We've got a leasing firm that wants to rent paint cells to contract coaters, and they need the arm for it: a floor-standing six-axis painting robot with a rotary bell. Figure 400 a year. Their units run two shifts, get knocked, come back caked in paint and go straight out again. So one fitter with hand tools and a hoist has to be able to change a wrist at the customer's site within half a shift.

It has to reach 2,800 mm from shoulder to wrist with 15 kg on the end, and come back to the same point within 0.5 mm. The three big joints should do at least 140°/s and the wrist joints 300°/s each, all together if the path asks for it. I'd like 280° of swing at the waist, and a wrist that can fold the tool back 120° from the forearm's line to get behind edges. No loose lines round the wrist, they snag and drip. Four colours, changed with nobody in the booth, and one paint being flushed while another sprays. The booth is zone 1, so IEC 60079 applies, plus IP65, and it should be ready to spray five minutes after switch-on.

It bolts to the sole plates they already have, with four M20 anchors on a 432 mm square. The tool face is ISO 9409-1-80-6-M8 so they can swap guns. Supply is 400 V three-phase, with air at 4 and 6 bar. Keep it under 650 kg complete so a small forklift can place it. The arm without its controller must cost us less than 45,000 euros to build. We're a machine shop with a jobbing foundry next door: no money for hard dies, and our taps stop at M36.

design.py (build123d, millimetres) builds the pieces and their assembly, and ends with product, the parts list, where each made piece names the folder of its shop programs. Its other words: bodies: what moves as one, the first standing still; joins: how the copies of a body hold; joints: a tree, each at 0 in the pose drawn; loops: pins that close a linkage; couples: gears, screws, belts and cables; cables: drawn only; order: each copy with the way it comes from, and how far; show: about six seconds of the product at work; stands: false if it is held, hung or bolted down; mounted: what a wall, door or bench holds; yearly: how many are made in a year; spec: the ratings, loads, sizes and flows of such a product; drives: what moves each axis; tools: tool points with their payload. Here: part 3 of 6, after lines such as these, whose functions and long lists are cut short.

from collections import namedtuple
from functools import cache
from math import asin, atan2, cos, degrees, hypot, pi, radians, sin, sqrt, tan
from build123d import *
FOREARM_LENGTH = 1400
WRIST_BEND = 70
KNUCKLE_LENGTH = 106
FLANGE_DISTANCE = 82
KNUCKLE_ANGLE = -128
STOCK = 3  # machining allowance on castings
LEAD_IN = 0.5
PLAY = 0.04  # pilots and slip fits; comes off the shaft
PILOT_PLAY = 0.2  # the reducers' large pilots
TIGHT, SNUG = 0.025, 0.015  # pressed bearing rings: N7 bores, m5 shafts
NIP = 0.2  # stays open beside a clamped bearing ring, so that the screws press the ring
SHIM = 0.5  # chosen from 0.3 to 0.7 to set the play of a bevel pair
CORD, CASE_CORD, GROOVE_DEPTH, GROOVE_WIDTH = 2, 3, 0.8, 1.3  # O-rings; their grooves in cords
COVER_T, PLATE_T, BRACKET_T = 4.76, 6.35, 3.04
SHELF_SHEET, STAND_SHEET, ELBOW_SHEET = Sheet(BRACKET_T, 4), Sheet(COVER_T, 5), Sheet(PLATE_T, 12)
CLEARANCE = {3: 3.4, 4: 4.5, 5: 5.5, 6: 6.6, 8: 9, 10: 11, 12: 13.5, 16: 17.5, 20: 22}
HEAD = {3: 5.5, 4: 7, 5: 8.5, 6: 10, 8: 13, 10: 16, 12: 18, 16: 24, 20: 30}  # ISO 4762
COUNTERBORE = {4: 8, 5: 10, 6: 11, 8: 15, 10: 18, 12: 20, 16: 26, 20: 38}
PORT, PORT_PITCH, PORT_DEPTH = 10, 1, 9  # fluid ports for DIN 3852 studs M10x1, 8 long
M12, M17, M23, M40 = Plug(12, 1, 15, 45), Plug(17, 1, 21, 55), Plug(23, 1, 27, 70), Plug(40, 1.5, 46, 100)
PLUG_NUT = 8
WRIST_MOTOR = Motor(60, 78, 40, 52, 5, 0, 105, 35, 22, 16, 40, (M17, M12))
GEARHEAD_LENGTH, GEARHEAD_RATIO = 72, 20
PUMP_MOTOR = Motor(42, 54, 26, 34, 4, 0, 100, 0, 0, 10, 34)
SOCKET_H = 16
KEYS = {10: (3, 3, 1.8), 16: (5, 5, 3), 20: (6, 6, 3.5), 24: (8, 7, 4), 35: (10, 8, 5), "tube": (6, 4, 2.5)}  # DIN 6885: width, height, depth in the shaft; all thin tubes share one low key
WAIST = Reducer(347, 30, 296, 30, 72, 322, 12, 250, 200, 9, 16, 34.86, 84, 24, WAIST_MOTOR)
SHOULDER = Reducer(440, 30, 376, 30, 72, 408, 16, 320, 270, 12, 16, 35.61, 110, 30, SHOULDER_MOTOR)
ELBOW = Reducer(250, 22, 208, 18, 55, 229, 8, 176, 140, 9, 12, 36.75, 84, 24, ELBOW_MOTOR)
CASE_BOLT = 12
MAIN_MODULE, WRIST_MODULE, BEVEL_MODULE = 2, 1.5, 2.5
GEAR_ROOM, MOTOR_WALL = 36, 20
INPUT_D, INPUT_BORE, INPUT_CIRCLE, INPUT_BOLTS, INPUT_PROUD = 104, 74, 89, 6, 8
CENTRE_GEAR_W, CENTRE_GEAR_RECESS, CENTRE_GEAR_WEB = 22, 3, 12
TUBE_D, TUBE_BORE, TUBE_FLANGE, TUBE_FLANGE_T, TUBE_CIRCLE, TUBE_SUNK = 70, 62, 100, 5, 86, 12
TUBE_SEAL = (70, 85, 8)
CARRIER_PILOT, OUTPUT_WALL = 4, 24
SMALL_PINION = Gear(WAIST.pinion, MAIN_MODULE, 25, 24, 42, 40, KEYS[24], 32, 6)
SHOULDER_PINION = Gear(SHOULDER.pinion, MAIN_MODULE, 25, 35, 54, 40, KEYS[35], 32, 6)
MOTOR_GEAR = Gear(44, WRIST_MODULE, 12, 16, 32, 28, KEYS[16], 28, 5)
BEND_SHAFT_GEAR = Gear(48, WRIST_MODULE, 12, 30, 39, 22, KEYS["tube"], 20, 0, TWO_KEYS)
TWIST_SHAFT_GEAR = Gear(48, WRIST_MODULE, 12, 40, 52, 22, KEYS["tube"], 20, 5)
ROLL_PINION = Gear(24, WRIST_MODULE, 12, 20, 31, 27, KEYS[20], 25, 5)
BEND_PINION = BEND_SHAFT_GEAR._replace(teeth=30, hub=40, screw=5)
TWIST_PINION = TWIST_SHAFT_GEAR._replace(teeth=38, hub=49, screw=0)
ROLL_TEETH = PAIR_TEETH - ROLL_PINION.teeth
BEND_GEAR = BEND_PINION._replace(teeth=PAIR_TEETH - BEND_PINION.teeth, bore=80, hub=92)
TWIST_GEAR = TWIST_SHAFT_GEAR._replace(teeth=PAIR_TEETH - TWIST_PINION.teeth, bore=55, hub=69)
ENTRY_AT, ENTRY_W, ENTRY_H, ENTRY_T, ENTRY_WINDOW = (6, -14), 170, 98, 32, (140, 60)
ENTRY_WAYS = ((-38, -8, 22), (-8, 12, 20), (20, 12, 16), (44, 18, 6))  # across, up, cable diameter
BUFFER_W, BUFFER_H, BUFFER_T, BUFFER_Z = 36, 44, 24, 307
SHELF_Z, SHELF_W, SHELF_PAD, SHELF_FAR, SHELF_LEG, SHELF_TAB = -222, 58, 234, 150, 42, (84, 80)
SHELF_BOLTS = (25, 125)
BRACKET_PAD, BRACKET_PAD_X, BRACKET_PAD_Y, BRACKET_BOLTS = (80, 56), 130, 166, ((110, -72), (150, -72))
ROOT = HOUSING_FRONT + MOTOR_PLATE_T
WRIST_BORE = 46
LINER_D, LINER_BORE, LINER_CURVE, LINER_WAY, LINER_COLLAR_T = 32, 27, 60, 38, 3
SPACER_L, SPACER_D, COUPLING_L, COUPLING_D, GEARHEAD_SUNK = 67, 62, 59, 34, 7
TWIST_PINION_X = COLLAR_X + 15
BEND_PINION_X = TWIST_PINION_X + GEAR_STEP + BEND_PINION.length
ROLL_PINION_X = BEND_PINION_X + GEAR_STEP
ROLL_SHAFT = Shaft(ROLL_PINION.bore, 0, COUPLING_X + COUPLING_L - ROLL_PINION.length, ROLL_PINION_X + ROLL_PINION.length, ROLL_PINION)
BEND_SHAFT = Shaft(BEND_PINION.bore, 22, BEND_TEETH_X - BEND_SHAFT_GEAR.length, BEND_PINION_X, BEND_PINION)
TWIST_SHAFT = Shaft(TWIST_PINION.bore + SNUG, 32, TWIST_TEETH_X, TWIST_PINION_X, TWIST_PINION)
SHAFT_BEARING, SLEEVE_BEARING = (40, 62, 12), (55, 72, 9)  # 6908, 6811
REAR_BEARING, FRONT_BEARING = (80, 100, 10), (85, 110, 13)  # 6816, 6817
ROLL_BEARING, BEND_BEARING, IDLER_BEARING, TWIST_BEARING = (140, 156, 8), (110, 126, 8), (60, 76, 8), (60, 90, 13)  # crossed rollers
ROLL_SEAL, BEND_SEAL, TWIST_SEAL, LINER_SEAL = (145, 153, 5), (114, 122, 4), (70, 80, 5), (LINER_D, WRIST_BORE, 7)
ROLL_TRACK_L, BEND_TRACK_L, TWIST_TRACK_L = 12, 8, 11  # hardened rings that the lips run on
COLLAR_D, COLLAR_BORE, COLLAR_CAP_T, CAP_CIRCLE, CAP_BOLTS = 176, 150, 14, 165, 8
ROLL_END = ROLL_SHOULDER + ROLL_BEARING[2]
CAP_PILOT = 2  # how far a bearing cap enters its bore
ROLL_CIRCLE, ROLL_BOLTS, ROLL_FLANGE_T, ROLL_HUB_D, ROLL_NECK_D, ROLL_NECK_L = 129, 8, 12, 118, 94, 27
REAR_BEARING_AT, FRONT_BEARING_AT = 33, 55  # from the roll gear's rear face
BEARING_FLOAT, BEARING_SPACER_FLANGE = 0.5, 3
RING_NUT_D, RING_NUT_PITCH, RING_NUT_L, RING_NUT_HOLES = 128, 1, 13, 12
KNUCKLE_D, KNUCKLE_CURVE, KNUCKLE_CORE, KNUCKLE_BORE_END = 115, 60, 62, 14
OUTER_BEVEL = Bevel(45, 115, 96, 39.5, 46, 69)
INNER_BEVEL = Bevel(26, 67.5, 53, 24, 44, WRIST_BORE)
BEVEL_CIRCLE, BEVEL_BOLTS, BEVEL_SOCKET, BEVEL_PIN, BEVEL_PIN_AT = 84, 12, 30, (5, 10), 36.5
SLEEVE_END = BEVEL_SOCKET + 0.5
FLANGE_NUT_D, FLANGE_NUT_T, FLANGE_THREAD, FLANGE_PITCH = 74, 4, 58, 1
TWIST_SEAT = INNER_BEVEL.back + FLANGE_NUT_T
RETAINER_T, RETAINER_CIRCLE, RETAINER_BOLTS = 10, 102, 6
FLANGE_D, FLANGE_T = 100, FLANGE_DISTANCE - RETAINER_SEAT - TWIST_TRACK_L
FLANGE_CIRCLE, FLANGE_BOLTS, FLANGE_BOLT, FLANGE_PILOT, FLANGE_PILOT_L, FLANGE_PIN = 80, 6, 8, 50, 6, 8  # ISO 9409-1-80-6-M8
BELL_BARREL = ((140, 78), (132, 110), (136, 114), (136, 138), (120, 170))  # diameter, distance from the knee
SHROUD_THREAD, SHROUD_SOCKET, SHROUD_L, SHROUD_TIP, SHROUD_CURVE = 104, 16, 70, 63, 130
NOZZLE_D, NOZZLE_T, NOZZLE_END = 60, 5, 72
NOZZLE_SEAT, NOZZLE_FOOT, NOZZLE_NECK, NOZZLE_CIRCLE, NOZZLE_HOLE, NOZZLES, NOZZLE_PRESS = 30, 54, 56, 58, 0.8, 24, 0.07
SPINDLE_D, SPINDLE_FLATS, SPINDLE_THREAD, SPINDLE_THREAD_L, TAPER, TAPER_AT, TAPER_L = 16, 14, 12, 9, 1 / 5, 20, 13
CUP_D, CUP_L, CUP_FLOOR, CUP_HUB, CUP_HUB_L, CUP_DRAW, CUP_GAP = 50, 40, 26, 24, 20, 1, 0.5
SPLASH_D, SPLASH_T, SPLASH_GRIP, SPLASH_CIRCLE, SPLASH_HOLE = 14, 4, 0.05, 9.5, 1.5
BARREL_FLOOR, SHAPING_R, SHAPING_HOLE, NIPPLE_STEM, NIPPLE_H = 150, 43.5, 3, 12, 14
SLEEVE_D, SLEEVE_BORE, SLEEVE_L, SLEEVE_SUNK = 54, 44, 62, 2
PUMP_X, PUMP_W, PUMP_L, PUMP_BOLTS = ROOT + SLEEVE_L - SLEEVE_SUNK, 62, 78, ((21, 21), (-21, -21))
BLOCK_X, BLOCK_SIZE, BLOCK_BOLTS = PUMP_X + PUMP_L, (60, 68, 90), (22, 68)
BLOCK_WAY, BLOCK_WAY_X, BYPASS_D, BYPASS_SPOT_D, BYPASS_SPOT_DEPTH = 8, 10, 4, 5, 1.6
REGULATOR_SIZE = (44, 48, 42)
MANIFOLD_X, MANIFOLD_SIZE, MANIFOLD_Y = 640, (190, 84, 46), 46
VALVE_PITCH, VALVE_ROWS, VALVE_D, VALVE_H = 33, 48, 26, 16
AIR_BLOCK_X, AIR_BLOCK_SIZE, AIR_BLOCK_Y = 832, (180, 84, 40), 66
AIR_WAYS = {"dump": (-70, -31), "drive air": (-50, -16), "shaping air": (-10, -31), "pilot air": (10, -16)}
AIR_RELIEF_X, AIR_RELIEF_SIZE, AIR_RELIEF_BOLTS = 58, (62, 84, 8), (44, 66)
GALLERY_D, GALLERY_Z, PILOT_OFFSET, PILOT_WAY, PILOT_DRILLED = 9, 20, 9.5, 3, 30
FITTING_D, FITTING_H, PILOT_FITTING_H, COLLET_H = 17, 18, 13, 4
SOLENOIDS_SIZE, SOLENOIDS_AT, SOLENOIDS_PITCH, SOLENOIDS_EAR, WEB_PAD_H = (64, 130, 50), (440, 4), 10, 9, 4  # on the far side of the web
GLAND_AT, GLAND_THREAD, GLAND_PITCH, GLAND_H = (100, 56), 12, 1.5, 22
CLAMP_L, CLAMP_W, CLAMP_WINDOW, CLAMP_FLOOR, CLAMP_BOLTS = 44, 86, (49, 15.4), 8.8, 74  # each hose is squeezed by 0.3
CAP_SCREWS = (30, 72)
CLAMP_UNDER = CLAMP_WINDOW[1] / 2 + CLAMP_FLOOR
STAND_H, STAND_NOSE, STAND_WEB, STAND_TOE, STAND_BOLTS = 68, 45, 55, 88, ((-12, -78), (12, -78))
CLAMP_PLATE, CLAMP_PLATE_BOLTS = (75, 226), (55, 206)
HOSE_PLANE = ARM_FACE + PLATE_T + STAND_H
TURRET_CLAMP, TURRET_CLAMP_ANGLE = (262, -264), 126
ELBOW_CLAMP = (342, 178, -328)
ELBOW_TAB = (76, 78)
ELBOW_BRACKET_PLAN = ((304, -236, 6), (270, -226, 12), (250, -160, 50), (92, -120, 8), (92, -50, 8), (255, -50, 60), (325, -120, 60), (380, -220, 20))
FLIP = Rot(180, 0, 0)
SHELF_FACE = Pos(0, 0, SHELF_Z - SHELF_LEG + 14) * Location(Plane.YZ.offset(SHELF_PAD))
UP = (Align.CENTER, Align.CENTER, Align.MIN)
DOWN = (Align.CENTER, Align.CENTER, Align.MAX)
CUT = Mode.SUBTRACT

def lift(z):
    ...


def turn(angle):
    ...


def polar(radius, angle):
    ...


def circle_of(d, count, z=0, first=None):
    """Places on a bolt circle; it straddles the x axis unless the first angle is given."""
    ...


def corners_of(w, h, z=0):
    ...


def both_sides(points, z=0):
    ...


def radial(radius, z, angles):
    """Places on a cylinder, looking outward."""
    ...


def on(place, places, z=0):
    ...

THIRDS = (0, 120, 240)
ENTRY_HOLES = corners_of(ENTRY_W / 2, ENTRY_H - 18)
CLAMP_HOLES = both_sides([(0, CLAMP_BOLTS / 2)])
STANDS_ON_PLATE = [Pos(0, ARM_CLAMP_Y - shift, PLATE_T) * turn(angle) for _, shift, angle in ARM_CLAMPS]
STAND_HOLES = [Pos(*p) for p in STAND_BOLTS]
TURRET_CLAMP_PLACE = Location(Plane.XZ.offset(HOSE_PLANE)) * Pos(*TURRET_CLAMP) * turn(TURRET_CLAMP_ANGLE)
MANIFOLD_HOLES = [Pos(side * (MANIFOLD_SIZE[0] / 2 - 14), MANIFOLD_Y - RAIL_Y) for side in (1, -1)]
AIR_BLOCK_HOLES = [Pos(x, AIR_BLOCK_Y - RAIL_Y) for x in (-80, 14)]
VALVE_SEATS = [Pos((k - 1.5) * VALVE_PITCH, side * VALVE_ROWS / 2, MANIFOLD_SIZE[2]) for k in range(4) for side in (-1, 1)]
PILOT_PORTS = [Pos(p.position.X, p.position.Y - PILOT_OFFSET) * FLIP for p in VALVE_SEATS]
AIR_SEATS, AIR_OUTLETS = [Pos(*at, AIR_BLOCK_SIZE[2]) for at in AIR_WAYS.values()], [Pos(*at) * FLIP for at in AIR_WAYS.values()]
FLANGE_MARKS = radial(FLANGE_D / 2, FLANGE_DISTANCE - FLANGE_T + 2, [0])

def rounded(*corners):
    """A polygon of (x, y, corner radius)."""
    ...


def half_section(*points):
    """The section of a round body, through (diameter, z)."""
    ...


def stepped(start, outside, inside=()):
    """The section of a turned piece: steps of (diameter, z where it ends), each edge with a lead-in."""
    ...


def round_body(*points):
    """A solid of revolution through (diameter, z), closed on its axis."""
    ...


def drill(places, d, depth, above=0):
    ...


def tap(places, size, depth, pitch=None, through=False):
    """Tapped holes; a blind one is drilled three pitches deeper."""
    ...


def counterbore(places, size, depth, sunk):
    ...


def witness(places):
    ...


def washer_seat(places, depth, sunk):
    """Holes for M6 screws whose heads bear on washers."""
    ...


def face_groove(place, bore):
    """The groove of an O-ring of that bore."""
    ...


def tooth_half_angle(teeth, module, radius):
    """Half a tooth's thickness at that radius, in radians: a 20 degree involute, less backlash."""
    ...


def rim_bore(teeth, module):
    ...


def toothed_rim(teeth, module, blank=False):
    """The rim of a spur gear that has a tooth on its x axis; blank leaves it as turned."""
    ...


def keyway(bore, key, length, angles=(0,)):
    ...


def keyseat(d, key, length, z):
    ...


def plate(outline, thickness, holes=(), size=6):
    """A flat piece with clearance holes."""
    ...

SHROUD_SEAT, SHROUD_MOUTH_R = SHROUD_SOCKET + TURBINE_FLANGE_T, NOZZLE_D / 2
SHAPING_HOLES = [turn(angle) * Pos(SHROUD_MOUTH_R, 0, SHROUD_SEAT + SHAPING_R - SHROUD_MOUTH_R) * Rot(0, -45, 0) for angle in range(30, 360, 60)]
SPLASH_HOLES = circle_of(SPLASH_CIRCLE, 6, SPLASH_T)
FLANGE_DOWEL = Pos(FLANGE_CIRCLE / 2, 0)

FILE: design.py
def make_air_shroud():
    """Shaping air goes from the ring room round the turbine's flange through six holes to the nozzle ring."""
    seat, mouth = SHROUD_SEAT, SHROUD_MOUTH_R
    thread, outside = SHROUD_THREAD / 2, BELL_BARREL[-1][0] / 2 - 1
    with BuildPart() as shroud:
        with BuildSketch(Plane.XZ):
            with BuildLine():
                RadiusArc((SHROUD_TIP / 2, SHROUD_L), (outside, 12), SHROUD_CURVE)
                Polyline((outside, 12), (outside, LEAD_IN), (thread, LEAD_IN), (thread, SHROUD_SOCKET), (thread + 0.3, SHROUD_SOCKET), (thread + 0.3, seat - 2), (thread - 4, seat - 2), (thread - 4, seat),
                         (NOZZLE_FOOT / 2, seat), (NOZZLE_FOOT / 2, NOZZLE_SEAT), (mouth, NOZZLE_SEAT), (mouth, SHROUD_L), (SHROUD_TIP / 2, SHROUD_L))
            make_face()
        revolve(axis=Axis.Z)
        drill(SHAPING_HOLES, SHAPING_HOLE, sqrt(2) * (SHAPING_R - mouth) + 2, above=2)
    return shroud.part


NOZZLE_HOLES = circle_of(NOZZLE_CIRCLE, NOZZLES, NOZZLE_END)


def make_nozzle_ring():
    """Its fine holes blow the shaping air past the cup's edge, which stands 5 ahead of them."""
    outside = [(NOZZLE_FOOT + NOZZLE_PRESS, NOZZLE_SEAT), (NOZZLE_NECK, NOZZLE_END - NOZZLE_T), (NOZZLE_D + NOZZLE_PRESS, NOZZLE_END)]
    with BuildPart() as nozzles:
        revolve(stepped(SHROUD_SEAT + 1, outside, [(CUP_D + 2 * CUP_GAP, NOZZLE_END)]), Axis.Z)
        drill(NOZZLE_HOLES, NOZZLE_HOLE, NOZZLE_T)
    return nozzles.part


def taper_d(z):
    return SPINDLE_D - TAPER * z


def make_bell_cup():
    """The thread draws it on to the spindle's 1:5 taper, which centres and drives it."""
    outside = [(CUP_HUB, 0), (CUP_HUB, CUP_HUB_L), (CUP_D, CUP_L - 2), (CUP_D, CUP_L)]
    seat = CUP_FLOOR - SPLASH_T
    inside = [(CUP_D - 2, CUP_L), (SPLASH_D, CUP_FLOOR), (SPLASH_D, seat), (SPINDLE_THREAD, seat), (SPINDLE_THREAD, TAPER_L), (taper_d(CUP_DRAW + TAPER_L), TAPER_L), (taper_d(CUP_DRAW), 0)]
    with BuildPart() as cup:
        revolve(half_section(*outside, *inside), Axis.Z)
    return cup.part


def make_splash_plate():  # stops the jet from the feed tubes and spreads it over the cup
    d = SPLASH_D + SPLASH_GRIP
    with BuildPart() as disc:
        add(round_body((d - 2 * LEAD_IN, 0), (d, LEAD_IN), (d, SPLASH_T)))
        drill(SPLASH_HOLES, SPLASH_HOLE, SPLASH_T)
    return disc.part


def ring(bore, outside, width):
    with BuildPart() as piece:
        Cylinder(outside / 2, width, align=UP)
        Cylinder(bore / 2, width, align=UP, mode=CUT)
    return piece.part


# ======== Gears, shafts and sleeves
def keyed_gear(g, blank=False):
    with BuildPart() as gear:
        revolve(stepped(0, [(rim_bore(g.teeth, g.module), g.width), (g.hub, g.length - 1), (max(g.hub - 5, g.bore + 8), g.length)], [(g.bore, g.length)]), Axis.Z)
        if not blank:
            keyway(g.bore, g.key, g.length, g.keyways)
        if g.screw and not blank:
            tap([set_screw_place(g, (g.hub - g.bore) / 2)], g.screw, (g.hub - g.bore) / 2 + 2, through=True)
        extrude(toothed_rim(g.teeth, g.module, blank), g.width, (0, 0, 1))
    return gear.part


def set_screw_place(g, length):
    return radial(g.bore / 2 + length, (g.width + g.length - 1) / 2, [90])[0]


def make_small_pinion():
    return keyed_gear(SMALL_PINION)


def make_shoulder_pinion():
    return keyed_gear(SHOULDER_PINION)


def make_motor_gear():
    return keyed_gear(MOTOR_GEAR)


def make_bend_shaft_gear():
    return keyed_gear(BEND_SHAFT_GEAR)


def make_twist_shaft_gear():
    return keyed_gear(TWIST_SHAFT_GEAR)


def make_roll_pinion():
    return keyed_gear(ROLL_PINION)


def make_bend_pinion():
    return keyed_gear(BEND_PINION)


def make_twist_pinion():
    return keyed_gear(TWIST_PINION)


def make_bend_gear():
    return keyed_gear(BEND_GEAR)


def make_twist_gear():
    return keyed_gear(TWIST_GEAR)


def centre_gear(teeth, blank=False):
    web = CENTRE_GEAR_RECESS + CENTRE_GEAR_WEB
    with BuildPart() as gear:
        revolve(stepped(0, [(rim_bore(teeth, MAIN_MODULE), CENTRE_GEAR_W)], [(INPUT_D, CENTRE_GEAR_RECESS), (INPUT_BORE, web), (MAIN_MODULE * (teeth - 14), CENTRE_GEAR_W)]), Axis.Z)
        if not blank:
            drill(circle_of(INPUT_CIRCLE, INPUT_BOLTS, web), CLEARANCE[6], CENTRE_GEAR_WEB)
        extrude(toothed_rim(teeth, MAIN_MODULE, blank), CENTRE_GEAR_W, (0, 0, 1))
    return gear.part


def make_small_centre_gear():
    return centre_gear(WAIST.teeth)


def make_shoulder_centre_gear():
    return centre_gear(SHOULDER.teeth)


def cable_tube(r):
    length = r.ahead - TUBE_SUNK + r.behind + GEAR_ROOM + TUBE_SEAL[2] + 4
    with BuildPart() as tube:
        revolve(stepped(-length, [(TUBE_D, 0), (TUBE_FLANGE - PLAY, TUBE_FLANGE_T)], [(TUBE_BORE, TUBE_FLANGE_T)]), Axis.Z)
        drill(circle_of(TUBE_CIRCLE, 4, TUBE_FLANGE_T), CLEARANCE[5], TUBE_FLANGE_T)
    return tube.part


def make_long_cable_tube():
    return cable_tube(WAIST)


def make_short_cable_tube():
    return cable_tube(ELBOW)


BUSH_SEAT, BUSH_STOCK = 19, 0.2


def drive_shaft(s):
    length, g = s.end - s.start, s.gear
    with BuildPart() as shaft:
        Cylinder(s.d / 2, length, align=UP)
        chamfer(shaft.edges().filter_by(GeomType.CIRCLE), 0.3)
        if s.bore:
            Cylinder(s.bore / 2 - BUSH_STOCK, length, align=UP, mode=CUT)
            drill([FLIP, lift(length)], s.bore, BUSH_SEAT)
        add([turn(angle) * keyseat(s.d, g.key, g.key_length, z) for z in (g.length / 2, length - g.length / 2) for angle in g.keyways], mode=CUT)
    return shaft.part


def make_roll_shaft():
    return drive_shaft(ROLL_SHAFT)


def make_bend_shaft():
    return drive_shaft(BEND_SHAFT)


def make_twist_shaft():
    return drive_shaft(TWIST_SHAFT)


COUPLING_STEP = COUPLING_L - ROLL_PINION.length
COUPLING_KEYWAYS = {WRIST_MOTOR.shaft: 180, ROLL_SHAFT.d: 0}
COUPLING_SCREW = radial(COUPLING_D / 2, COUPLING_STEP / 2, [90])[0]


def make_shaft_coupling():
    """The roll shaft stands between the step in this bore and the small bush, which stops its key."""
    with BuildPart() as coupling:
        revolve(stepped(0, [(COUPLING_D, COUPLING_L)], [(WRIST_MOTOR.shaft, COUPLING_STEP), (ROLL_SHAFT.d, COUPLING_L)]), Axis.Z)
        for bore, angle in COUPLING_KEYWAYS.items():
            keyway(bore, KEYS[bore], COUPLING_L, [angle])
        tap([COUPLING_SCREW], 5, (COUPLING_D - WRIST_MOTOR.shaft) / 2 + 2, through=True)
    return coupling.part


def make_motor_spacer():
    m = WRIST_MOTOR
    with BuildPart() as spacer:
        revolve(stepped(0, [(SPACER_D, SPACER_L), (m.pilot - PLAY, SPACER_L + 2)], [(m.pilot, 5), (COUPLING_D + 2, SPACER_L + 2)]), Axis.Z)
        drill(circle_of(m.bolt_circle, 4, SPACER_L), CLEARANCE[m.bolt], SPACER_L)
    return spacer.part


ROLL_GEAR_L = FOREARM_LENGTH - ROLL_END - ROLL_PINION_X
ROLL_PILOT = FRONT_BEARING_AT + FRONT_BEARING[2]


def make_roll_gear(blank=False):
    """It is pressed on the front bearing, which locates the bend sleeve; the rear bearing floats in an H7 seat."""
    outside = [(rim_bore(ROLL_TEETH, WRIST_MODULE), ROLL_PINION.width), (ROLL_NECK_D, ROLL_NECK_L), (ROLL_HUB_D, ROLL_GEAR_L - ROLL_FLANGE_T), (ROLL_SEAL[0], ROLL_GEAR_L), (ROLL_HUB_D - PLAY, ROLL_PILOT)]
    inside = [(REAR_BEARING[0] + 3, REAR_BEARING_AT - 2), (REAR_BEARING[1] - 7, REAR_BEARING_AT - BEARING_FLOAT), (REAR_BEARING[1], FRONT_BEARING_AT - BEARING_SPACER_FLANGE),
              (FRONT_BEARING[1] - TIGHT, ROLL_PILOT)]
    with BuildPart() as gear:
        revolve(stepped(0, outside, inside), Axis.Z)
        if not blank:
            drill(circle_of(ROLL_CIRCLE, ROLL_BOLTS, ROLL_GEAR_L), CLEARANCE[5], ROLL_FLANGE_T)
        extrude(toothed_rim(ROLL_TEETH, WRIST_MODULE, blank), ROLL_PINION.width, (0, 0, 1))
    return gear.part


def make_bearing_spacer():
    """Its flange is the front bearing's shoulder, and its nose limits the rear bearing's float; it meets the outer rings only."""
    nose = REAR_BEARING_AT + REAR_BEARING[2] + BEARING_FLOAT - FRONT_BEARING_AT
    outside = [(REAR_BEARING[1] - 0.2, -BEARING_SPACER_FLANGE), (FRONT_BEARING[1] - 1, 0)]
    inside = [(REAR_BEARING[1] - 7, -1), (FRONT_BEARING[1] - 7, 0)]
    with BuildPart() as spacer:
        revolve(stepped(nose, outside, inside), Axis.Z)
    return spacer.part


BEND_SLEEVE_X = BEND_PINION_X - BEND_GEAR.length
TWIST_SLEEVE_X = TWIST_PINION_X - TWIST_GEAR.length
BEND_SLEEVE_L = FOREARM_LENGTH - OUTER_BEVEL.back - BEND_SLEEVE_X
BEVEL_RECESS = OUTER_BEVEL.back - INNER_BEVEL.back


def make_bend_sleeve():
    gear_face, tip = ROLL_PINION_X - BEND_SLEEVE_X, BEND_SLEEVE_L + BEVEL_RECESS - SHIM
    bore, seat, width = SLEEVE_BEARING
    outside = [(REAR_BEARING[0] + SNUG, gear_face + REAR_BEARING_AT + REAR_BEARING[2]), (FRONT_BEARING[0] + SNUG, gear_face + ROLL_PILOT + SHIM), (BEVEL_CIRCLE + 10, BEND_SLEEVE_L), (IDLER_BEARING[1], tip)]
    inside = [(seat - TIGHT, width), (seat - 6, tip - width), (seat - TIGHT, tip)]
    with BuildPart() as sleeve:
        revolve(stepped(0, outside, inside), Axis.Z)
        add([turn(angle) * keyseat(BEND_GEAR.bore, BEND_GEAR.key, BEND_GEAR.key_length, BEND_GEAR.length / 2) for angle in BEND_GEAR.keyways], mode=CUT)
        tap(circle_of(BEVEL_CIRCLE, BEVEL_BOLTS, BEND_SLEEVE_L), 4, 11)
    return sleeve.part


def bevel_pin_places(d, bevels=(Pos(),)):
    """An inner bevel gear is pressed on its sleeve, and three cross pins go through both walls."""
    return [place for bevel in bevels for place in on(bevel, radial(d / 2, BEVEL_PIN_AT, THIRDS))]


BEVEL_SEAT = SLEEVE_BEARING[0] + SNUG
TWIST_SLEEVE_PINS = bevel_pin_places(BEVEL_SEAT, [lift(FOREARM_LENGTH - TWIST_SLEEVE_X) * FLIP])

IDLER_PINS = bevel_pin_places(BEVEL_SEAT, [Pos(), lift(KNUCKLE_LENGTH) * turn(KNUCKLE_ANGLE) * FLIP])


def make_twist_sleeve():
    length = FOREARM_LENGTH - TWIST_SLEEVE_X - SLEEVE_END
    with BuildPart() as sleeve:
        revolve(stepped(0, [(BEVEL_SEAT, length)], [(WRIST_BORE, length)]), Axis.Z)
        add(keyseat(TWIST_GEAR.bore, TWIST_GEAR.key, TWIST_GEAR.key_length, TWIST_GEAR.length / 2), mode=CUT)
        drill(TWIST_SLEEVE_PINS, *BEVEL_PIN)
    return sleeve.part


def make_idler_sleeve():
    back, end, (seat, _, width) = INNER_BEVEL.back, KNUCKLE_LENGTH - SLEEVE_END, IDLER_BEARING
    with BuildPart() as sleeve:
        revolve(stepped(SLEEVE_END, [(BEVEL_SEAT, back + NIP), (seat + SNUG, back + width), (seat + 6, KNUCKLE_LENGTH - back), (BEVEL_SEAT, end)], [(WRIST_BORE, end)]), Axis.Z)
        drill(IDLER_PINS, *BEVEL_PIN)
    return sleeve.part


PITCH_CONE = 90 - WRIST_BEND / 2


def bevel_gap_section(b):
    """A gap on the back cone, after Tredgold: x across, y up from the pitch circle; the root is a full radius."""
    virtual = b.teeth / cos(radians(PITCH_CONE))
    pitch_r = virtual * BEVEL_MODULE / 2
    flank = []
    for height in (-0.95, 0, 1.15):
        r = pitch_r + height * BEVEL_MODULE
        angle = pi / virtual - tooth_half_angle(virtual, BEVEL_MODULE, r)
        flank.append((r * sin(angle), r * cos(angle) - pitch_r))
    with BuildSketch() as gap:
        with BuildLine():
            ThreePointArc(*flank)
            mirror(about=Plane.YZ)
            ThreePointArc(flank[0], (0, -1.25 * BEVEL_MODULE), (-flank[0][0], flank[0][1]))
            Line(flank[2], (-flank[2][0], flank[2][1]))
        make_face()
    return gap.sketch


def bevel_back_cone(b):
    """The plane of that section, for a gap on the x axis; the cones' apex is the origin."""
    z, x = polar(1, PITCH_CONE)
    return Plane(Vector(x, 0, z) * (b.teeth * BEVEL_MODULE / 2 / x), x_dir=(0, -1, 0), z_dir=(x, 0, z))


def bevel_phase(b):
    return 180 + 90 / b.teeth


def bevel_gear(b, inside, blank):
    plane = bevel_back_cone(b)
    tip = plane.from_local_coords((0, BEVEL_MODULE))
    slope = tip.Z / tip.X / 2
    section = (plane * bevel_gap_section(b)).face()
    ends = [scale(section, k, about=(0, 0, 0), mode=Mode.PRIVATE).face().outer_wire() for k in (0.98 * b.front / 2 / tip.X, 1.12)]
    with BuildPart() as gear:
        revolve(half_section((b.front, b.front * slope), (b.outside, b.outside * slope), (b.outside, b.back - 2), *inside, (b.bore, b.floor), (b.front, b.floor)), Axis.Z)
        if not blank:
            with PolarLocations(0, b.teeth, bevel_phase(b)):
                add(Solid.make_loft(ends, ruled=True), mode=CUT)
    return gear.part


def make_outer_bevel_gear(blank=False):
    b, seat = OUTER_BEVEL, IDLER_BEARING[1]
    with BuildPart() as gear:
        add(bevel_gear(b, [(b.outside - 0.6, b.back), (seat, b.back), (seat, INNER_BEVEL.back), (b.bore, INNER_BEVEL.back)], blank))
        drill(circle_of(BEVEL_CIRCLE, BEVEL_BOLTS, b.back), CLEARANCE[4], b.back - b.floor)
    return gear.part


def make_inner_bevel_gear(blank=False):
    b, socket = INNER_BEVEL, SLEEVE_BEARING[0] - TIGHT
    with BuildPart() as gear:
        add(bevel_gear(b, [(b.outside - 2, b.back), (socket + 1, b.back), (socket, b.back - LEAD_IN), (socket, BEVEL_SOCKET), (b.bore, BEVEL_SOCKET)], blank))
        drill(bevel_pin_places(b.outside), *BEVEL_PIN)
    return gear.part


def make_collar_cap():
    bore, seat, width = ROLL_SEAL
    with BuildPart() as cap:
        revolve(stepped(0, [(ROLL_BEARING[1] - PLAY, CAP_PILOT + NIP), (COLLAR_D + 1, COLLAR_CAP_T)], [(COLLAR_BORE, COLLAR_CAP_T - width), (seat, COLLAR_CAP_T)]), Axis.Z)
        counterbore(circle_of(CAP_CIRCLE, CAP_BOLTS, COLLAR_CAP_T), 4, COLLAR_CAP_T, SUNK_M4)
    return cap.part


SUNK_M4 = 4.5
RING_NUT_LIP = 2
SPANNER_HOLES = radial(RING_NUT_D / 2, RING_NUT_L - 3, range(0, 360, 360 // RING_NUT_HOLES))


def make_ring_nut():
    with BuildPart() as nut:
        revolve(stepped(0, [(BEND_BEARING[1] - 1, 1), (RING_NUT_D, RING_NUT_L)], [(BEND_SEAL[1] - 3, RING_NUT_LIP), (BEND_SEAL[1], RING_NUT_L)]), Axis.Z)
        drill(SPANNER_HOLES, 3, 5)
    return nut.part


def make_twist_retainer():
    bore, seat, width = TWIST_SEAL
    with BuildPart() as retainer:
        revolve(stepped(0, [(TWIST_BEARING[1] - PLAY, CAP_PILOT + NIP), (KNUCKLE_D, RETAINER_T)], [(seat - 3, RETAINER_T - width), (seat, RETAINER_T)]), Axis.Z)
        counterbore(circle_of(RETAINER_CIRCLE, RETAINER_BOLTS, RETAINER_T), 4, RETAINER_T, SUNK_M4)
    return retainer.part


def seal_track(bearing, seal, length):
    """Lies between a shoulder and the bearing's inner ring, and is clamped with it."""
    with BuildPart() as track:
        revolve(stepped(0, [(seal[0], length)], [(bearing[0] - TIGHT, length)]), Axis.Z)
    return track.part


def make_roll_track():
    return seal_track(ROLL_BEARING, ROLL_SEAL, ROLL_TRACK_L)


def make_bend_track():
    return seal_track(BEND_BEARING, BEND_SEAL, BEND_TRACK_L)


def make_twist_track():
    return seal_track(TWIST_BEARING, TWIST_SEAL, TWIST_TRACK_L)


FLANGE_NUT_HOLES = circle_of((FLANGE_NUT_D + FLANGE_THREAD) / 2, 4, FLANGE_NUT_T, first=0)


def make_flange_nut():
    """Clamps the twist bearing on the tool flange; the pinned bevel gear behind it keeps it from backing off."""
    with BuildPart() as nut:
        add(ring(FLANGE_THREAD, FLANGE_NUT_D, FLANGE_NUT_T))
        drill(FLANGE_NUT_HOLES, 3, FLANGE_NUT_T)
    return nut.part


def make_tool_flange():
    face = lift(FLANGE_DISTANCE)
    outside = [(BEVEL_SEAT, INNER_BEVEL.back), (FLANGE_THREAD, TWIST_SEAT), (FLANGE_THREAD - 1.6 * FLANGE_PITCH, TWIST_SEAT + 2), (TWIST_BEARING[0] + SNUG, FLANGE_DISTANCE - FLANGE_T), (FLANGE_D, FLANGE_DISTANCE)]
    with BuildPart() as flange:
        revolve(stepped(SLEEVE_END, outside, [(WRIST_BORE, FLANGE_DISTANCE - FLANGE_PILOT_L), (FLANGE_PILOT, FLANGE_DISTANCE)]), Axis.Z)
        tap(on(face, circle_of(FLANGE_CIRCLE, FLANGE_BOLTS)), FLANGE_BOLT, FLANGE_T, through=True)
        drill([face * FLANGE_DOWEL], FLANGE_PIN, 8)
        drill(on(face, circle_of(RETAINER_CIRCLE, RETAINER_BOLTS)), COUNTERBORE[4], FLANGE_T)  # notches in the rim, where the retainer's screws pass
        drill(bevel_pin_places(BEVEL_SEAT), *BEVEL_PIN)
        witness(FLANGE_MARKS)
    return flange.part


# ======== Paint equipment
def port(places, depth, d=5):
    tap(places, PORT, PORT_DEPTH + 1, PORT_PITCH)
    drill(places, d, depth)


def make_pump_sleeve():
    with BuildPart() as sleeve:
        revolve(stepped(0, [(SLEEVE_D - 0.2, SLEEVE_L)], [(SLEEVE_BORE, SLEEVE_L)]), Axis.Z)
    return sleeve.part


PUMP_COUPLING_X, PUMP_COUPLING_L, PUMP_COUPLING_D = ROOT + 4, 52, 24
PUMP_KEYS_X, PUMP_KEY_L = (PUMP_COUPLING_X + 9, PUMP_COUPLING_X + PUMP_COUPLING_L - 9), 14


def make_pump_coupling():
    with BuildPart() as coupling:
        revolve(stepped(0, [(PUMP_COUPLING_D, PUMP_COUPLING_L)], [(PUMP_MOTOR.shaft, PUMP_COUPLING_L)]), Axis.Z)
        keyway(PUMP_MOTOR.shaft, KEYS[PUMP_MOTOR.shaft], PUMP_COUPLING_L)
        tap([PUMP_SET_SCREW], 5, 9, through=True)
    return coupling.part


PUMP_SET_SCREW = radial(PUMP_COUPLING_D / 2, 9, [90])[0]
PUMP_PORTS, PUMP_RING = [Pos(side * BLOCK_WAY_X, 0) * FLIP for side in (1, -1)], BLOCK_WAY + 1
Block = namedtuple("Block", "inlet regulator outlet relief reach bypass")  # the inlet's side; the ports and their depth; the ends of the drilling from the relief valve's seat to the pump's outlet


def block_side(x, z):
    return Pos(x, -BLOCK_SIZE[1] / 2, z) * Rot(90, 0, 0)


WHITE_BLOCK = Block(-1, Pos(-BLOCK_WAY_X, 0, BLOCK_SIZE[2]), block_side(BLOCK_WAY_X, 36), block_side(-BLOCK_WAY_X, 48), BLOCK_SIZE[1] / 2, ((0, -BLOCK_SIZE[1] / 2, 48), (BLOCK_WAY_X, 0, 48)))
BLACK_BLOCK = Block(1, *radial(BLOCK_SIZE[0] / 2, 50, (0, 180)), Pos(BLOCK_WAY_X, 0, BLOCK_SIZE[2]), BLOCK_SIZE[0] / 2 - BLOCK_WAY_X, ((0, 0, BLOCK_SIZE[2]), (-BLOCK_WAY_X, 0, 72)))


def bypass(b):
    """Its mouth and its length."""
    mouth, end = map(Vector, b.bypass)
    return Location(Plane(mouth, z_dir=mouth - end)), (mouth - end).length


def pump_block(b):
    """The regulator feeds the pump's inlet; the relief valve lets the pump's outlet back to its inlet."""
    height, width, length = BLOCK_SIZE
    inlet, outlet = PUMP_PORTS[::b.inlet]
    with BuildPart() as block:
        with BuildSketch():
            RectangleRounded(height, width, 5)
        extrude(amount=length)
        washer_seat([Pos(*p, length) for p in PUMP_BOLTS], length, 10)
        washer_seat([block_side(0, z) for z in BLOCK_BOLTS], width, 8)
        port([b.regulator, b.outlet, b.relief], b.reach)
        drill([inlet], BLOCK_WAY, length)
        drill([outlet], BLOCK_WAY, b.bypass[1][2] + 3)
        drill([bypass(b)[0]], BYPASS_SPOT_D, BYPASS_SPOT_DEPTH, above=2)
        drill([bypass(b)[0]], BYPASS_D, bypass(b)[1])
        drill(PUMP_PORTS, PUMP_RING + 2 * CORD, GROOVE_DEPTH * CORD)
    return block.part


def make_white_pump_block():
    return pump_block(WHITE_BLOCK)


def make_black_pump_block():
    return pump_block(BLACK_BLOCK)


MANIFOLD_OUTLETS, MANIFOLD_PLUGS = [[p * Rot(0, 90 * end, 0) for p in both_sides([(end * MANIFOLD_SIZE[0] / 2, VALVE_ROWS / 2)], GALLERY_Z)] for end in (-1, 1)]
AIR_PLUG = Pos(AIR_BLOCK_SIZE[0] / 2, AIR_WAYS["pilot air"][1], GALLERY_Z) * Rot(0, 90, 0)
AIR_RELIEF_SEAT = Pos(AIR_RELIEF_X, 0, AIR_BLOCK_SIZE[2])
AIR_RELIEF_PORT, AIR_RELIEF_HOLES = AIR_RELIEF_SEAT * Pos(0, AIR_PLUG.position.Y), on(AIR_RELIEF_SEAT, corners_of(*AIR_RELIEF_BOLTS))
MANIFOLD_GRIP = 30


def manifold(size, holes):
    with BuildPart() as block:
        with BuildSketch():
            RectangleRounded(*size[:2], 3)
        extrude(amount=size[2])
        washer_seat(on(lift(size[2]), holes), size[2], size[2] - MANIFOLD_GRIP)
    return block.part


def make_colour_manifold():
    """Two galleries with four valves each; a drilling from the back takes pilot air to the ring groove in each valve's foot."""
    length, _, height = MANIFOLD_SIZE
    with BuildPart() as block:
        add(manifold(MANIFOLD_SIZE, MANIFOLD_HOLES))
        drill([end * turn(90) for end in MANIFOLD_OUTLETS], GALLERY_D, length)
        tap(MANIFOLD_OUTLETS + MANIFOLD_PLUGS, PORT, PORT_DEPTH + 2, PORT_PITCH, through=True)
        port(VALVE_SEATS, height - GALLERY_Z)
        tap(PILOT_PORTS, 5, 6, through=True)
        drill(PILOT_PORTS, 4.2, PILOT_DRILLED)
        drill(PILOT_PORTS, PILOT_WAY, height)
    return block.part


def make_air_manifold():
    """Four ways straight through; a gallery joins the pilot air's way to the relief valve."""
    with BuildPart() as block:
        add(manifold(AIR_BLOCK_SIZE, AIR_BLOCK_HOLES))
        port(AIR_SEATS + AIR_OUTLETS, GALLERY_Z + 1)
        port([AIR_PLUG * turn(90)], AIR_PLUG.position.X - AIR_WAYS["pilot air"][0] + 3, GALLERY_D)
        drill([AIR_RELIEF_PORT], 5, AIR_BLOCK_SIZE[2] - GALLERY_Z)
        tap(AIR_RELIEF_HOLES, 5, 10)
    return block.part


STOPPER_L, STOPPER_HEAD, STOPPER_FLATS = MANIFOLD_SIZE[0] / 2 - VALVE_SEATS[-1].position.X - 3.5, (15, 4), 13


def make_gallery_stopper():  # fills the gallery up to its last valve, so that no old paint stands there
    d, height = STOPPER_HEAD
    with BuildPart() as stopper:
        revolve(stepped(-STOPPER_L, [(GALLERY_D - 0.3, -PORT_DEPTH), (PORT, -2), (PORT - 1.6, 0), (d, height)]), Axis.Z)
        with Locations(*radial(STOPPER_FLATS / 2, height / 2, (90, 270))):
            Box(height, d, 2, align=UP, mode=CUT)
    return stopper.part


# ======== Hose clamps and brackets
def make_clamp_saddle():
    top = CLAMP_WINDOW[1] / 2
    with BuildPart() as saddle:
        with BuildSketch(Plane.XY.offset(-CLAMP_UNDER)):
            RectangleRounded(CLAMP_L, CLAMP_W, 3)
        extrude(amount=CLAMP_UNDER + top)
        Box(CLAMP_L, *CLAMP_WINDOW, mode=CUT)
        drill(on(lift(top), CLAMP_HOLES), CLEARANCE[6], CLAMP_UNDER + top)
        tap(corners_of(*CAP_SCREWS, top), 4, 10)
    return saddle.part


def make_clamp_cap():
    with BuildSketch() as outline:
        RectangleRounded(CLAMP_L, CLAMP_W, 3)
    with BuildPart() as cap:
        add(plate(outline.sketch, BRACKET_T, CLAMP_HOLES))
        drill(corners_of(*CAP_SCREWS, BRACKET_T), CLEARANCE[4], BRACKET_T)
    return cap.part


def make_clamp_plate():
    with BuildSketch() as outline:
        RectangleRounded(*CLAMP_PLATE, 3)
    with BuildPart() as carrier:
        add(plate(outline.sketch, PLATE_T, corners_of(*CLAMP_PLATE_BOLTS)))
        tap([hole for stand in STANDS_ON_PLATE for hole in on(stand, STAND_HOLES)], 6, PLATE_T, through=True)
    return carrier.part


def make_clamp_stand():
    top, foot, web, (t, r) = -CLAMP_UNDER, -STAND_H, -STAND_WEB, STAND_SHEET
    section = rounded((STAND_NOSE, top, 0), (web - t, top, r + t), (web - t, foot + t, r), (-STAND_TOE, foot + t, 0), (-STAND_TOE, foot, 0), (web, foot, r + t), (web, top - t, r), (STAND_NOSE, top - t, 0))
    with BuildPart() as stand:
        extrude(Plane.YZ * section, CLAMP_L / 2, both=True)
        drill(on(lift(top), CLAMP_HOLES) + on(lift(foot + t), STAND_HOLES), CLEARANCE[6], t)
    return stand.part


Flange = namedtuple("Flange", "place width drop holes size mitre", defaults=[0])  # bent down at place's y axis; holes are (y, depth under the sheet)
SHELF_EDGE, SHELF_END = SHELF_PAD + sum(SHELF_SHEET), CLAMP_UNDER + sum(SHELF_SHEET) - HOSE_PLANE
LEG_END = SHELF_END + 25  # the leg runs on under the shelf as its rib
LEG_MIDDLE = (SHELF_FAR + LEG_END) / 2
SHELF_TAB_X = (TURRET_CLAMP[0] - SHELF_TAB[0] / 2, TURRET_CLAMP[0] + SHELF_TAB[0] / 2)
SHELF_PLAN = ((SHELF_EDGE, SHELF_FAR, 0), (SHELF_EDGE, LEG_END, 0), (SHELF_EDGE + 4, LEG_END, 2), (SHELF_EDGE + 4, LEG_END - 5, 2), (SHELF_TAB_X[0], LEG_END - 5, 8), (SHELF_TAB_X[0], SHELF_END, 0),
              (SHELF_TAB_X[1], SHELF_END, 0), (SHELF_PAD + SHELF_W, SHELF_FAR, 3))
SHELF_FLANGES = (
    Flange(Pos(SHELF_EDGE, LEG_MIDDLE) * turn(180), SHELF_FAR - LEG_END, SHELF_LEG, [(LEG_MIDDLE - y, SHELF_Z - SHELF_FACE.position.Z) for y in SHELF_BOLTS], 8, 24),
    Flange(Pos(TURRET_CLAMP[0], SHELF_END) * turn(-90), *SHELF_TAB, [(p.position.X - TURRET_CLAMP[0], SHELF_Z - p.position.Z) for p in on(TURRET_CLAMP_PLACE, CLAMP_HOLES)], 6),
)
ELBOW_TAB_EDGE = -ELBOW_CLAMP[2] - STAND_H - sum(ELBOW_SHEET)
ELBOW_PLAN = (*[(x, -z, r) for x, z, r in ELBOW_BRACKET_PLAN], *[(ELBOW_CLAMP[0] + side * ELBOW_TAB[0] / 2, ELBOW_TAB_EDGE, 0) for side in (1, -1)])
ELBOW_FLANGES = (Flange(Pos(ELBOW_CLAMP[0], ELBOW_TAB_EDGE) * turn(90), *ELBOW_TAB, [(x, BRACKET_PAD_Y - ELBOW_CLAMP[1] - y) for x, y in STAND_BOLTS], 6),)
ELBOW_BRACKET_HOLES = [Pos(x, -z) for x, z in BRACKET_BOLTS]


def bent_bracket(sheet, plan, flanges, holes=()):
    t, r = sheet
    with BuildPart() as bracket:
        extrude(rounded(*plan), t)
        for f in flanges:
            with BuildSketch(Plane(f.place * Location(Plane.XZ))):
                with BuildLine():
                    RadiusArc((0, t), (r + t, -r), r + t)
                    Polyline((r + t, -r), (r + t, -f.drop), (r, -f.drop), (r, -r))
                    RadiusArc((0, 0), (r, -r), r)
                    Line((0, 0), (0, t))
                make_face()
            extrude(amount=f.width / 2, both=True)
            if f.mitre:  # clears the punch at the next bend
                with BuildSketch(Plane(f.place * Pos(r, f.width / 2, -f.drop) * Rot(0, 90, 0))):
                    RegularPolygon(f.mitre, 4)
                extrude(amount=t, mode=CUT)
            drill([f.place * Pos(r + t, y, -depth) * Rot(0, 90, 0) for y, depth in f.holes], CLEARANCE[f.size], t)
        if holes:
            drill(on(lift(t), holes), CLEARANCE[8], t)
    return bracket.part


def make_turret_bracket():
    return bent_bracket(SHELF_SHEET, SHELF_PLAN, SHELF_FLANGES)


def make_elbow_bracket():
    return bent_bracket(ELBOW_SHEET, ELBOW_PLAN, ELBOW_FLANGES, ELBOW_BRACKET_HOLES)


# ======== Bought parts
KEY_SIZE = {3: 2.5, 4: 3, 5: 4, 6: 5, 8: 6, 10: 8, 12: 10, 16: 14, 20: 17}


def hexagon(across_flats, z):
    with BuildSketch(Plane.XY.offset(z)) as outline:
        RegularPolygon(across_flats / 2, 6, major_radius=False)
    return outline.sketch


@cache
def cap_screw(size, length):  # ISO 4762
    with BuildPart() as screw:
        add(round_body((size, -length), (size, 0), (HEAD[size], 0), (HEAD[size], size)))
        extrude(hexagon(KEY_SIZE[size], size), -0.55 * size, mode=CUT)
    return screw.part


@cache
def button_screw(length):  # ISO 7380 M6
    with BuildPart() as screw:
        add(round_body((6, -length), (6, 0), (10.5, 0), (10.5, 0.5), (9.5, 1.3), (5, 3.3)))
        extrude(hexagon(4, 3.3), -2, mode=CUT)
    return screw.part


@cache
def pin(d, length):  # ISO 2338
    return round_body((d - 1, 0), (d, 0.5), (d, length - 0.5), (d - 1, length))


@cache
def set_screw(size, length):  # ISO 4026
    with BuildPart() as screw:
        add(round_body((size - 1.2, -length), (size, 0.6 - length), (size, 0)))
        extrude(hexagon(size / 2, 0), -2.3, mode=CUT)
    return screw.part


@cache
def lock_nut():  # ISO 7040 M6
    with BuildPart() as nut:
        extrude(hexagon(10, 0), 5.2)
        add(round_body((9.4, 5.2), (8, 7)))
        drill([lift(7)], 6, 7)
    return nut.part


@cache
def parallel_key(key, length):  # DIN 6885 A; the shaft's surface is at x = 0
    return keyseat(0, key, length, 0)


@cache
def inner_ring(bearing):
    bore, outside, width = bearing
    return ring(bore, (bore + outside) / 2 - 0.05, width)


@cache
def outer_ring(bearing):
    bore, outside, width = bearing
    return ring((bore + outside) / 2 + 0.05, outside, width)


@cache
def o_ring(bore, cord=CORD):
    with BuildPart() as seal:
        Torus((bore + cord) / 2, cord / 2)
    return seal.part


IN_GROOVE = lift(CORD / 2 - GROOVE_DEPTH * CORD)
TUBE_RING = TUBE_D + 2
LIP_GRIP, RIM_GRIP = 0.6, 0.2


def ring_bores(r):
    """Of the O-rings on a reducer's case, on its carrier and on its motor."""
    return r.body - 2 * GROOVE_DEPTH * CASE_CORD, r.carrier - 9, round(r.motor.pilot) + 6


@cache
def lip_seal(size):
    bore, outside, width = size[0] - LIP_GRIP, size[1] + RIM_GRIP, size[2]
    middle = (bore + outside) / 2
    with BuildPart() as seal:
        revolve(half_section((outside, 0), (outside, width), (bore + 1, width), (bore, 0.5), (bore, 0), (middle - 1, 0), (middle, width / 2), (middle + 1, 0)), Axis.Z)
    return seal.part


BUSH_L, BUSH_FLANGE_T = 17, 1.8


@cache
def flanged_bush(shaft, tube):
    with BuildPart() as bush:
        revolve(stepped(-BUSH_L, [(tube.bore + TIGHT, 0), (tube.d + 3, BUSH_FLANGE_T)], [(shaft.d + 0.06, BUSH_FLANGE_T)]), Axis.Z)
    return bush.part


@cache
def spring_pin(d, length):
    return ring(d / 2, d + 0.06, length)


def liner_cuff():
    """The liner's rear end: its collar lies between the step in the hose guide and the pressed seal."""
    end = LINER_SEAL[2] + LINER_COLLAR_T
    with BuildPart() as cuff:
        revolve(stepped(0, [(LINER_D, LINER_SEAL[2]), (WRIST_BORE - 0.1, end)], [(LINER_BORE, end)]), Axis.Z)
    return cuff.part


def main_seal(r):
    return r.carrier, r.carrier + 20, 10


def reducer_case(r):
    mouth = r.ahead - CARRIER_PILOT - STOCK - 1
    with BuildPart() as case:
        revolve(stepped(-r.behind, [(r.body - PILOT_PLAY, 0), (r.flange, r.flange_t), (r.body, mouth)], [(r.carrier + 0.06, mouth - 10), (main_seal(r)[1], mouth)]), Axis.Z)
        drill(circle_of(r.case_circle, r.case_bolts, r.flange_t), CLEARANCE[CASE_BOLT], r.flange_t)
        add(lift(-(r.behind + GROOVE_WIDTH * CASE_CORD) / 2) * ring(ring_bores(r)[0], r.body, GROOVE_WIDTH * CASE_CORD), mode=CUT)
    return case.part


def carrier_threads(r):
    return [(circle_of(r.out_circle, r.out_bolts, r.ahead), r.out_bolt, 26), (circle_of(TUBE_CIRCLE, 4, r.ahead - TUBE_SUNK), 5, 10)]


def reducer_carrier(r):
    with BuildPart() as carrier:
        revolve(stepped(-r.behind, [(r.carrier - PLAY, r.ahead - CARRIER_PILOT), (r.carrier - PILOT_PLAY, r.ahead)], [(INPUT_D + 0.06, INPUT_L - INPUT_PROUD - r.behind + 0.2), (TUBE_D + 2, r.ahead - TUBE_SUNK), (TUBE_FLANGE, r.ahead)]), Axis.Z)
        drill([lift(INPUT_L - INPUT_PROUD - r.behind + 0.2)], INPUT_D + 9, INPUT_COLLAR + 0.4)
        face_groove(lift(r.ahead), ring_bores(r)[1])
        drill([lift(r.ahead - TUBE_SUNK)], TUBE_RING + 2 * CORD, GROOVE_DEPTH * CORD)
        for holes in carrier_threads(r):
            drill(*holes)
    return carrier.part


INPUT_L, INPUT_COLLAR = 36, 10
INPUT_THREADS = [(circle_of(INPUT_CIRCLE, INPUT_BOLTS), 6, 12)]


@cache
def reducer_input():
    with BuildPart() as hub:
        revolve(stepped(-INPUT_L, [(INPUT_D + 8, INPUT_COLLAR - INPUT_L), (INPUT_D - PLAY, 0)], [(INPUT_BORE, 0)]), Axis.Z)
        drill(*INPUT_THREADS[0])
    return hub.part


def power_socket(m):
    return Pos(0, m.frame / 2, -m.stator - m.brake / 2) * Rot(-90, 0, 0)


def encoder_socket(m):
    return Pos(0, 0.4 * m.frame, -m.stator - m.brake - m.encoder / 2) * Rot(-90, 0, 0)


def socket_mouth(p, swivel=None):
    return lift(SOCKET_H) if swivel is None else lift(p.d / 2 + 3) * turn(swivel) * Rot(0, 90, 0) * lift(p.thread / 2 + PLUG_NUT + 2)


def socket(p, swivel=None):
    with BuildPart() as body:
        if swivel is None:
            add(round_body((p.thread, -4), (p.thread, SOCKET_H)))
        else:
            with Locations(lift(-2) * turn(swivel)):
                Box(p.thread + 2, p.thread + 2, p.d + 5, align=UP)
            add(socket_mouth(p, swivel) * round_body((p.thread, 0), (p.thread, -PLUG_NUT - 2)))
    return body.part


@cache
def cable_plug(p):
    end = p.length - PLUG_NUT
    with BuildPart() as plug:
        add(round_body((p.d, -PLUG_NUT), (p.d, 0.3 * end), (0.85 * p.d, 0.3 * end), (0.85 * p.d, 0.8 * end), (0.6 * p.d, end)))
        drill([Pos()], p.thread, PLUG_NUT)
    return plug.part


def octagon(across_flats, z):
    with BuildSketch(Plane.XY.offset(z)) as outline:
        RegularPolygon(across_flats / 2, 8, major_radius=False, rotation=22.5)
    return outline.sketch


@cache
def motor_stator(m, seal=0):
    with BuildPart() as stator:
        extrude(octagon(m.frame, 0), -m.stator)
        if m.flange:
            with BuildSketch():
                Rectangle(m.frame, m.frame)
                Circle(m.corner / 2, mode=Mode.INTERSECT)
            extrude(amount=-m.flange)
            Cylinder((m.pilot - PLAY) / 2, 5, align=UP)
            drill(circle_of(m.bolt_circle, 4), CLEARANCE[m.bolt], m.flange)
            face_groove(Pos(), seal)
        add(round_body((m.shaft + 0.1, 5), (m.shaft + 0.1, -20), (0.55 * m.frame + 1, -20), (0.55 * m.frame + 1, -m.stator)), mode=CUT)
    return stator.part


@cache
def motor_rotor(m, g=None):
    tail = -m.stator - m.brake - m.encoder / 2
    with BuildPart() as rotor:
        add(round_body((m.shaft, m.reach if g else 10), (m.shaft, -20.2), (0.55 * m.frame, -20.2), (0.55 * m.frame, 0.2 - m.stator), (m.shaft, 0.2 - m.stator), (m.shaft, tail)))
        if g:
            add(keyseat(m.shaft, g.key, g.key_length, m.reach - g.length / 2), mode=CUT)
    return rotor.part


@cache
def motor_brake(m):
    with BuildPart() as brake:
        extrude(octagon(m.frame, -m.stator), -m.brake)
        add(power_socket(m) * socket(m.plugs[0], m.swivel))
        drill([lift(-m.stator)], m.shaft + 0.1, m.brake)
    return brake.part


@cache
def motor_encoder(m):
    top = -m.stator - m.brake
    with BuildPart() as encoder:
        add(round_body((0.8 * m.frame, top), (0.8 * m.frame, top - m.encoder + 3), (0.8 * m.frame - 6, top - m.encoder)))
        add(encoder_socket(m) * socket(m.plugs[1], m.swivel))
        drill([lift(top)], m.shaft + 0.5, m.encoder / 2 + 1)
    return encoder.part


def face_threads(m):
    return [(circle_of(m.bolt_circle, 4), m.bolt, 12)]


@cache
def gearhead_case(m, length):
    with BuildPart() as case:
        with BuildSketch():
            RectangleRounded(m.frame, m.frame, m.frame / 6)
        extrude(amount=-length)
        Cylinder((m.pilot - PLAY) / 2, 3, align=UP)
        drill(*face_threads(m)[0])
        drill([lift(3)], m.shaft + 0.1, GEARHEAD_LENGTH + 3)
    return case.part


@cache
def gearhead_shaft(m, key_length):
    with BuildPart() as shaft:
        add(round_body((m.shaft - 1, m.reach), (m.shaft, m.reach - LEAD_IN), (m.shaft, 11 - GEARHEAD_LENGTH)))
        add(keyseat(m.shaft, KEYS[m.shaft], key_length, GEARHEAD_KEY_AT), mode=CUT)
    return shaft.part


GEARHEAD_KEY_AT = 25
PUMP_THREADS = [([Pos(*p, PUMP_L) for p in PUMP_BOLTS], 6, 14)]


@cache
def gear_pump():
    with BuildPart() as pump:
        add(round_body((SLEEVE_BORE - 0.2, -3), (SLEEVE_BORE - 0.2, 0), (SLEEVE_D, 0), (SLEEVE_D, 6), (40, 6), (40, 22)))
        for start, end, size in ((22, 38, PUMP_W), (38, 40, PUMP_W - 2), (40, 56, PUMP_W), (56, 58, PUMP_W - 2), (58, PUMP_L, PUMP_W)):
            with BuildSketch(Plane.XY.offset(start)):
                RectangleRounded(size, size, 4)
            extrude(amount=end - start)
        drill(*PUMP_THREADS[0])
        drill([lift(50)], PUMP_MOTOR.shaft + 0.1, 53)
        drill([lift(50)], 24.2, 10)
    return pump.part


@cache
def gear_pump_shaft():
    with BuildPart() as shaft:
        add(round_body((PUMP_MOTOR.shaft, -24), (PUMP_MOTOR.shaft, 40.1), (24, 40.1), (24, 49.9)))
        add(keyseat(PUMP_MOTOR.shaft, KEYS[PUMP_MOTOR.shaft], PUMP_KEY_L, PUMP_KEYS_X[1] - PUMP_X), mode=CUT)
    return shaft.part


@cache
def port_part(*body):
    """A round fitting with an M10x1 stem."""
    return round_body((PORT, 1 - PORT_DEPTH), (PORT, 0), *body)


@cache
def hose_fitting():
    with BuildPart() as fitting:
        add(port_part((FITTING_D - 3, 0), (FITTING_D - 3, 7), (FITTING_D, 8), (FITTING_D, FITTING_H - 2), (FITTING_D - 3, FITTING_H)))
        extrude(hexagon(FITTING_D - 2, 0), 6)
        drill([lift(FITTING_H)], 5, FITTING_H + PORT_DEPTH)
    return fitting.part


@cache
def collet(d):
    """The mouth of a push-in port."""
    return ring(d, d + 3, COLLET_H)


@cache
def pilot_fitting():
    with BuildPart() as fitting:
        Cylinder(2.5, 4, align=DOWN)
        extrude(hexagon(8, 0), PILOT_FITTING_H)
        drill([lift(PILOT_FITTING_H)], 2.5, PILOT_FITTING_H + 4)
    return fitting.part


BELL_PILOTS = ("trigger 1", "dump pilot 1", "trigger 2", "dump pilot 2", "bearing air", "brake air", "speed pickup")
SOLENOID_LINES = {"regulator 2": 4, **{f"colour {k}": 4 for k in (1, 3, 5, 7, 2, 4, 6, 8)}, "regulator 1": 4, "pilot air": 6, **{line: 4 for line in BELL_PILOTS}}
SOLENOID_PORTS = dict(zip(SOLENOID_LINES, [Pos((column - 2.5) * SOLENOIDS_PITCH, SOLENOIDS_SIZE[1] / 2, (row + 2) * SOLENOIDS_PITCH) * Rot(-90, 0, 0) for column in range(6) for row in range(3)]))
SOLENOIDS_SOCKET = Pos(-SOLENOIDS_SIZE[0] / 2, -45, 36) * Rot(0, -90, 0)


def valve_terminal():
    with BuildPart() as terminal:
        add(eared_box(SOLENOIDS_SIZE, SOLENOIDS_EAR))
        add([place * collet(SOLENOID_LINES[line]) for line, place in SOLENOID_PORTS.items()])
        add(SOLENOIDS_SOCKET * socket(M12))
    return terminal.part


def air_relief_valve():
    *plan, thick = AIR_RELIEF_SIZE
    with BuildPart() as valve:
        with BuildSketch():
            RectangleRounded(*plan, 3)
        extrude(amount=thick)
        add(round_body((22, thick), (22, thick + 6), (12, thick + 6), (12, thick + 18)))
        drill(corners_of(*AIR_RELIEF_BOLTS, thick), CLEARANCE[5], thick)
    return valve.part


def cable_gland():
    with BuildPart() as gland:
        add(round_body((GLAND_THREAD, -8), (GLAND_THREAD, 5.5), (16.7, 5.5), (16.7, 16), (GLAND_THREAD, GLAND_H)))
        extrude(hexagon(15, 0), 3.5)
        drill([lift(GLAND_H)], 6, GLAND_H + 8)
    return gland.part


def colour_valve():
    return port_part((VALVE_D, 0), (VALVE_D, VALVE_H - 2), (FITTING_D + 3, VALVE_H), (FITTING_D + 3, VALVE_H + FITTING_H - 3), (FITTING_D - 3, VALVE_H + FITTING_H))


RELIEF_H, SWITCH_H = 32, 48


def relief_valve():
    return port_part((28, 0), (28, 6), (22, 8), (22, 14), (28, 14), (28, RELIEF_H - 4), (22, RELIEF_H))


REGULATOR_PILOT = Pos(0, -REGULATOR_SIZE[1] / 2 - FITTING_H, REGULATOR_SIZE[2] / 2) * Rot(90, 0, 0)
REGULATOR_FEED = Pos(REGULATOR_SIZE[0] / 2, 0, REGULATOR_SIZE[2] / 2) * Rot(0, 90, 0)


@cache
def paint_regulator():
    with BuildPart() as regulator:
        Box(*REGULATOR_SIZE, align=UP)
        chamfer(regulator.edges().filter_by(Axis.Y), 8)
        add(port_part((PORT + 4, 0), (PORT + 4, 1)))
        add(REGULATOR_FEED * collet(6))
        add(REGULATOR_PILOT * round_body((FITTING_D - 3, 0), (FITTING_D - 3, -8), (32, -10), (32, -FITTING_H)))
    return regulator.part


def rubber_buffer():
    with BuildPart() as buffer:
        Box(BUFFER_W, BUFFER_H, BUFFER_T, align=UP)
        fillet(buffer.edges().filter_by(Axis.Z), 4)
        Cylinder(4, 13, align=DOWN)
    return buffer.part


ENTRY_CAP, ENTRY_CAP_T = Pos(0, ENTRY_H / 2, ENTRY_T / 2) * Rot(-90, 0, 0), 6


def entry_frame():
    """The bar on top and its two bolts draw the sealing modules tight."""
    with BuildPart() as frame:
        with BuildSketch():
            RectangleRounded(ENTRY_W, ENTRY_H, 4)
            Rectangle(*ENTRY_WINDOW, mode=CUT)
        extrude(amount=ENTRY_T)
        with Locations(ENTRY_CAP):
            Box(ENTRY_W - 8, ENTRY_T, ENTRY_CAP_T, align=UP)
        for place in on(ENTRY_CAP * turn(90), both_sides([(0, ENTRY_WINDOW[0] / 2)], ENTRY_CAP_T)):
            extrude(place * hexagon(13, 0), 5.3)
        drill(on(lift(ENTRY_T), ENTRY_HOLES), CLEARANCE[6], ENTRY_T)
    return frame.part


def entry_modules():
    with BuildPart() as modules:
        Box(*ENTRY_WINDOW, ENTRY_T + 2, align=UP)
        for x, y, d in ENTRY_WAYS:
            drill([Pos(x, y, ENTRY_T + 2)], d - RIM_GRIP, ENTRY_T + 2)
        drill([Pos(x, y, ENTRY_T + 2) for x, y in ((-58, 18), (-36, 18), (60, 18), (-58, -18), (-8, -18), (20, -18), (48, -18))], 12, 3)
    return modules.part


AIR_ELBOW_STEM = 24


def air_inlet_body():
    with BuildPart() as body:
        extrude(hexagon(24, 0), 14)
        Cylinder(8, AIR_ELBOW_STEM, align=DOWN)
        drill([lift(14)], 6, 14 + AIR_ELBOW_STEM)
    return body.part
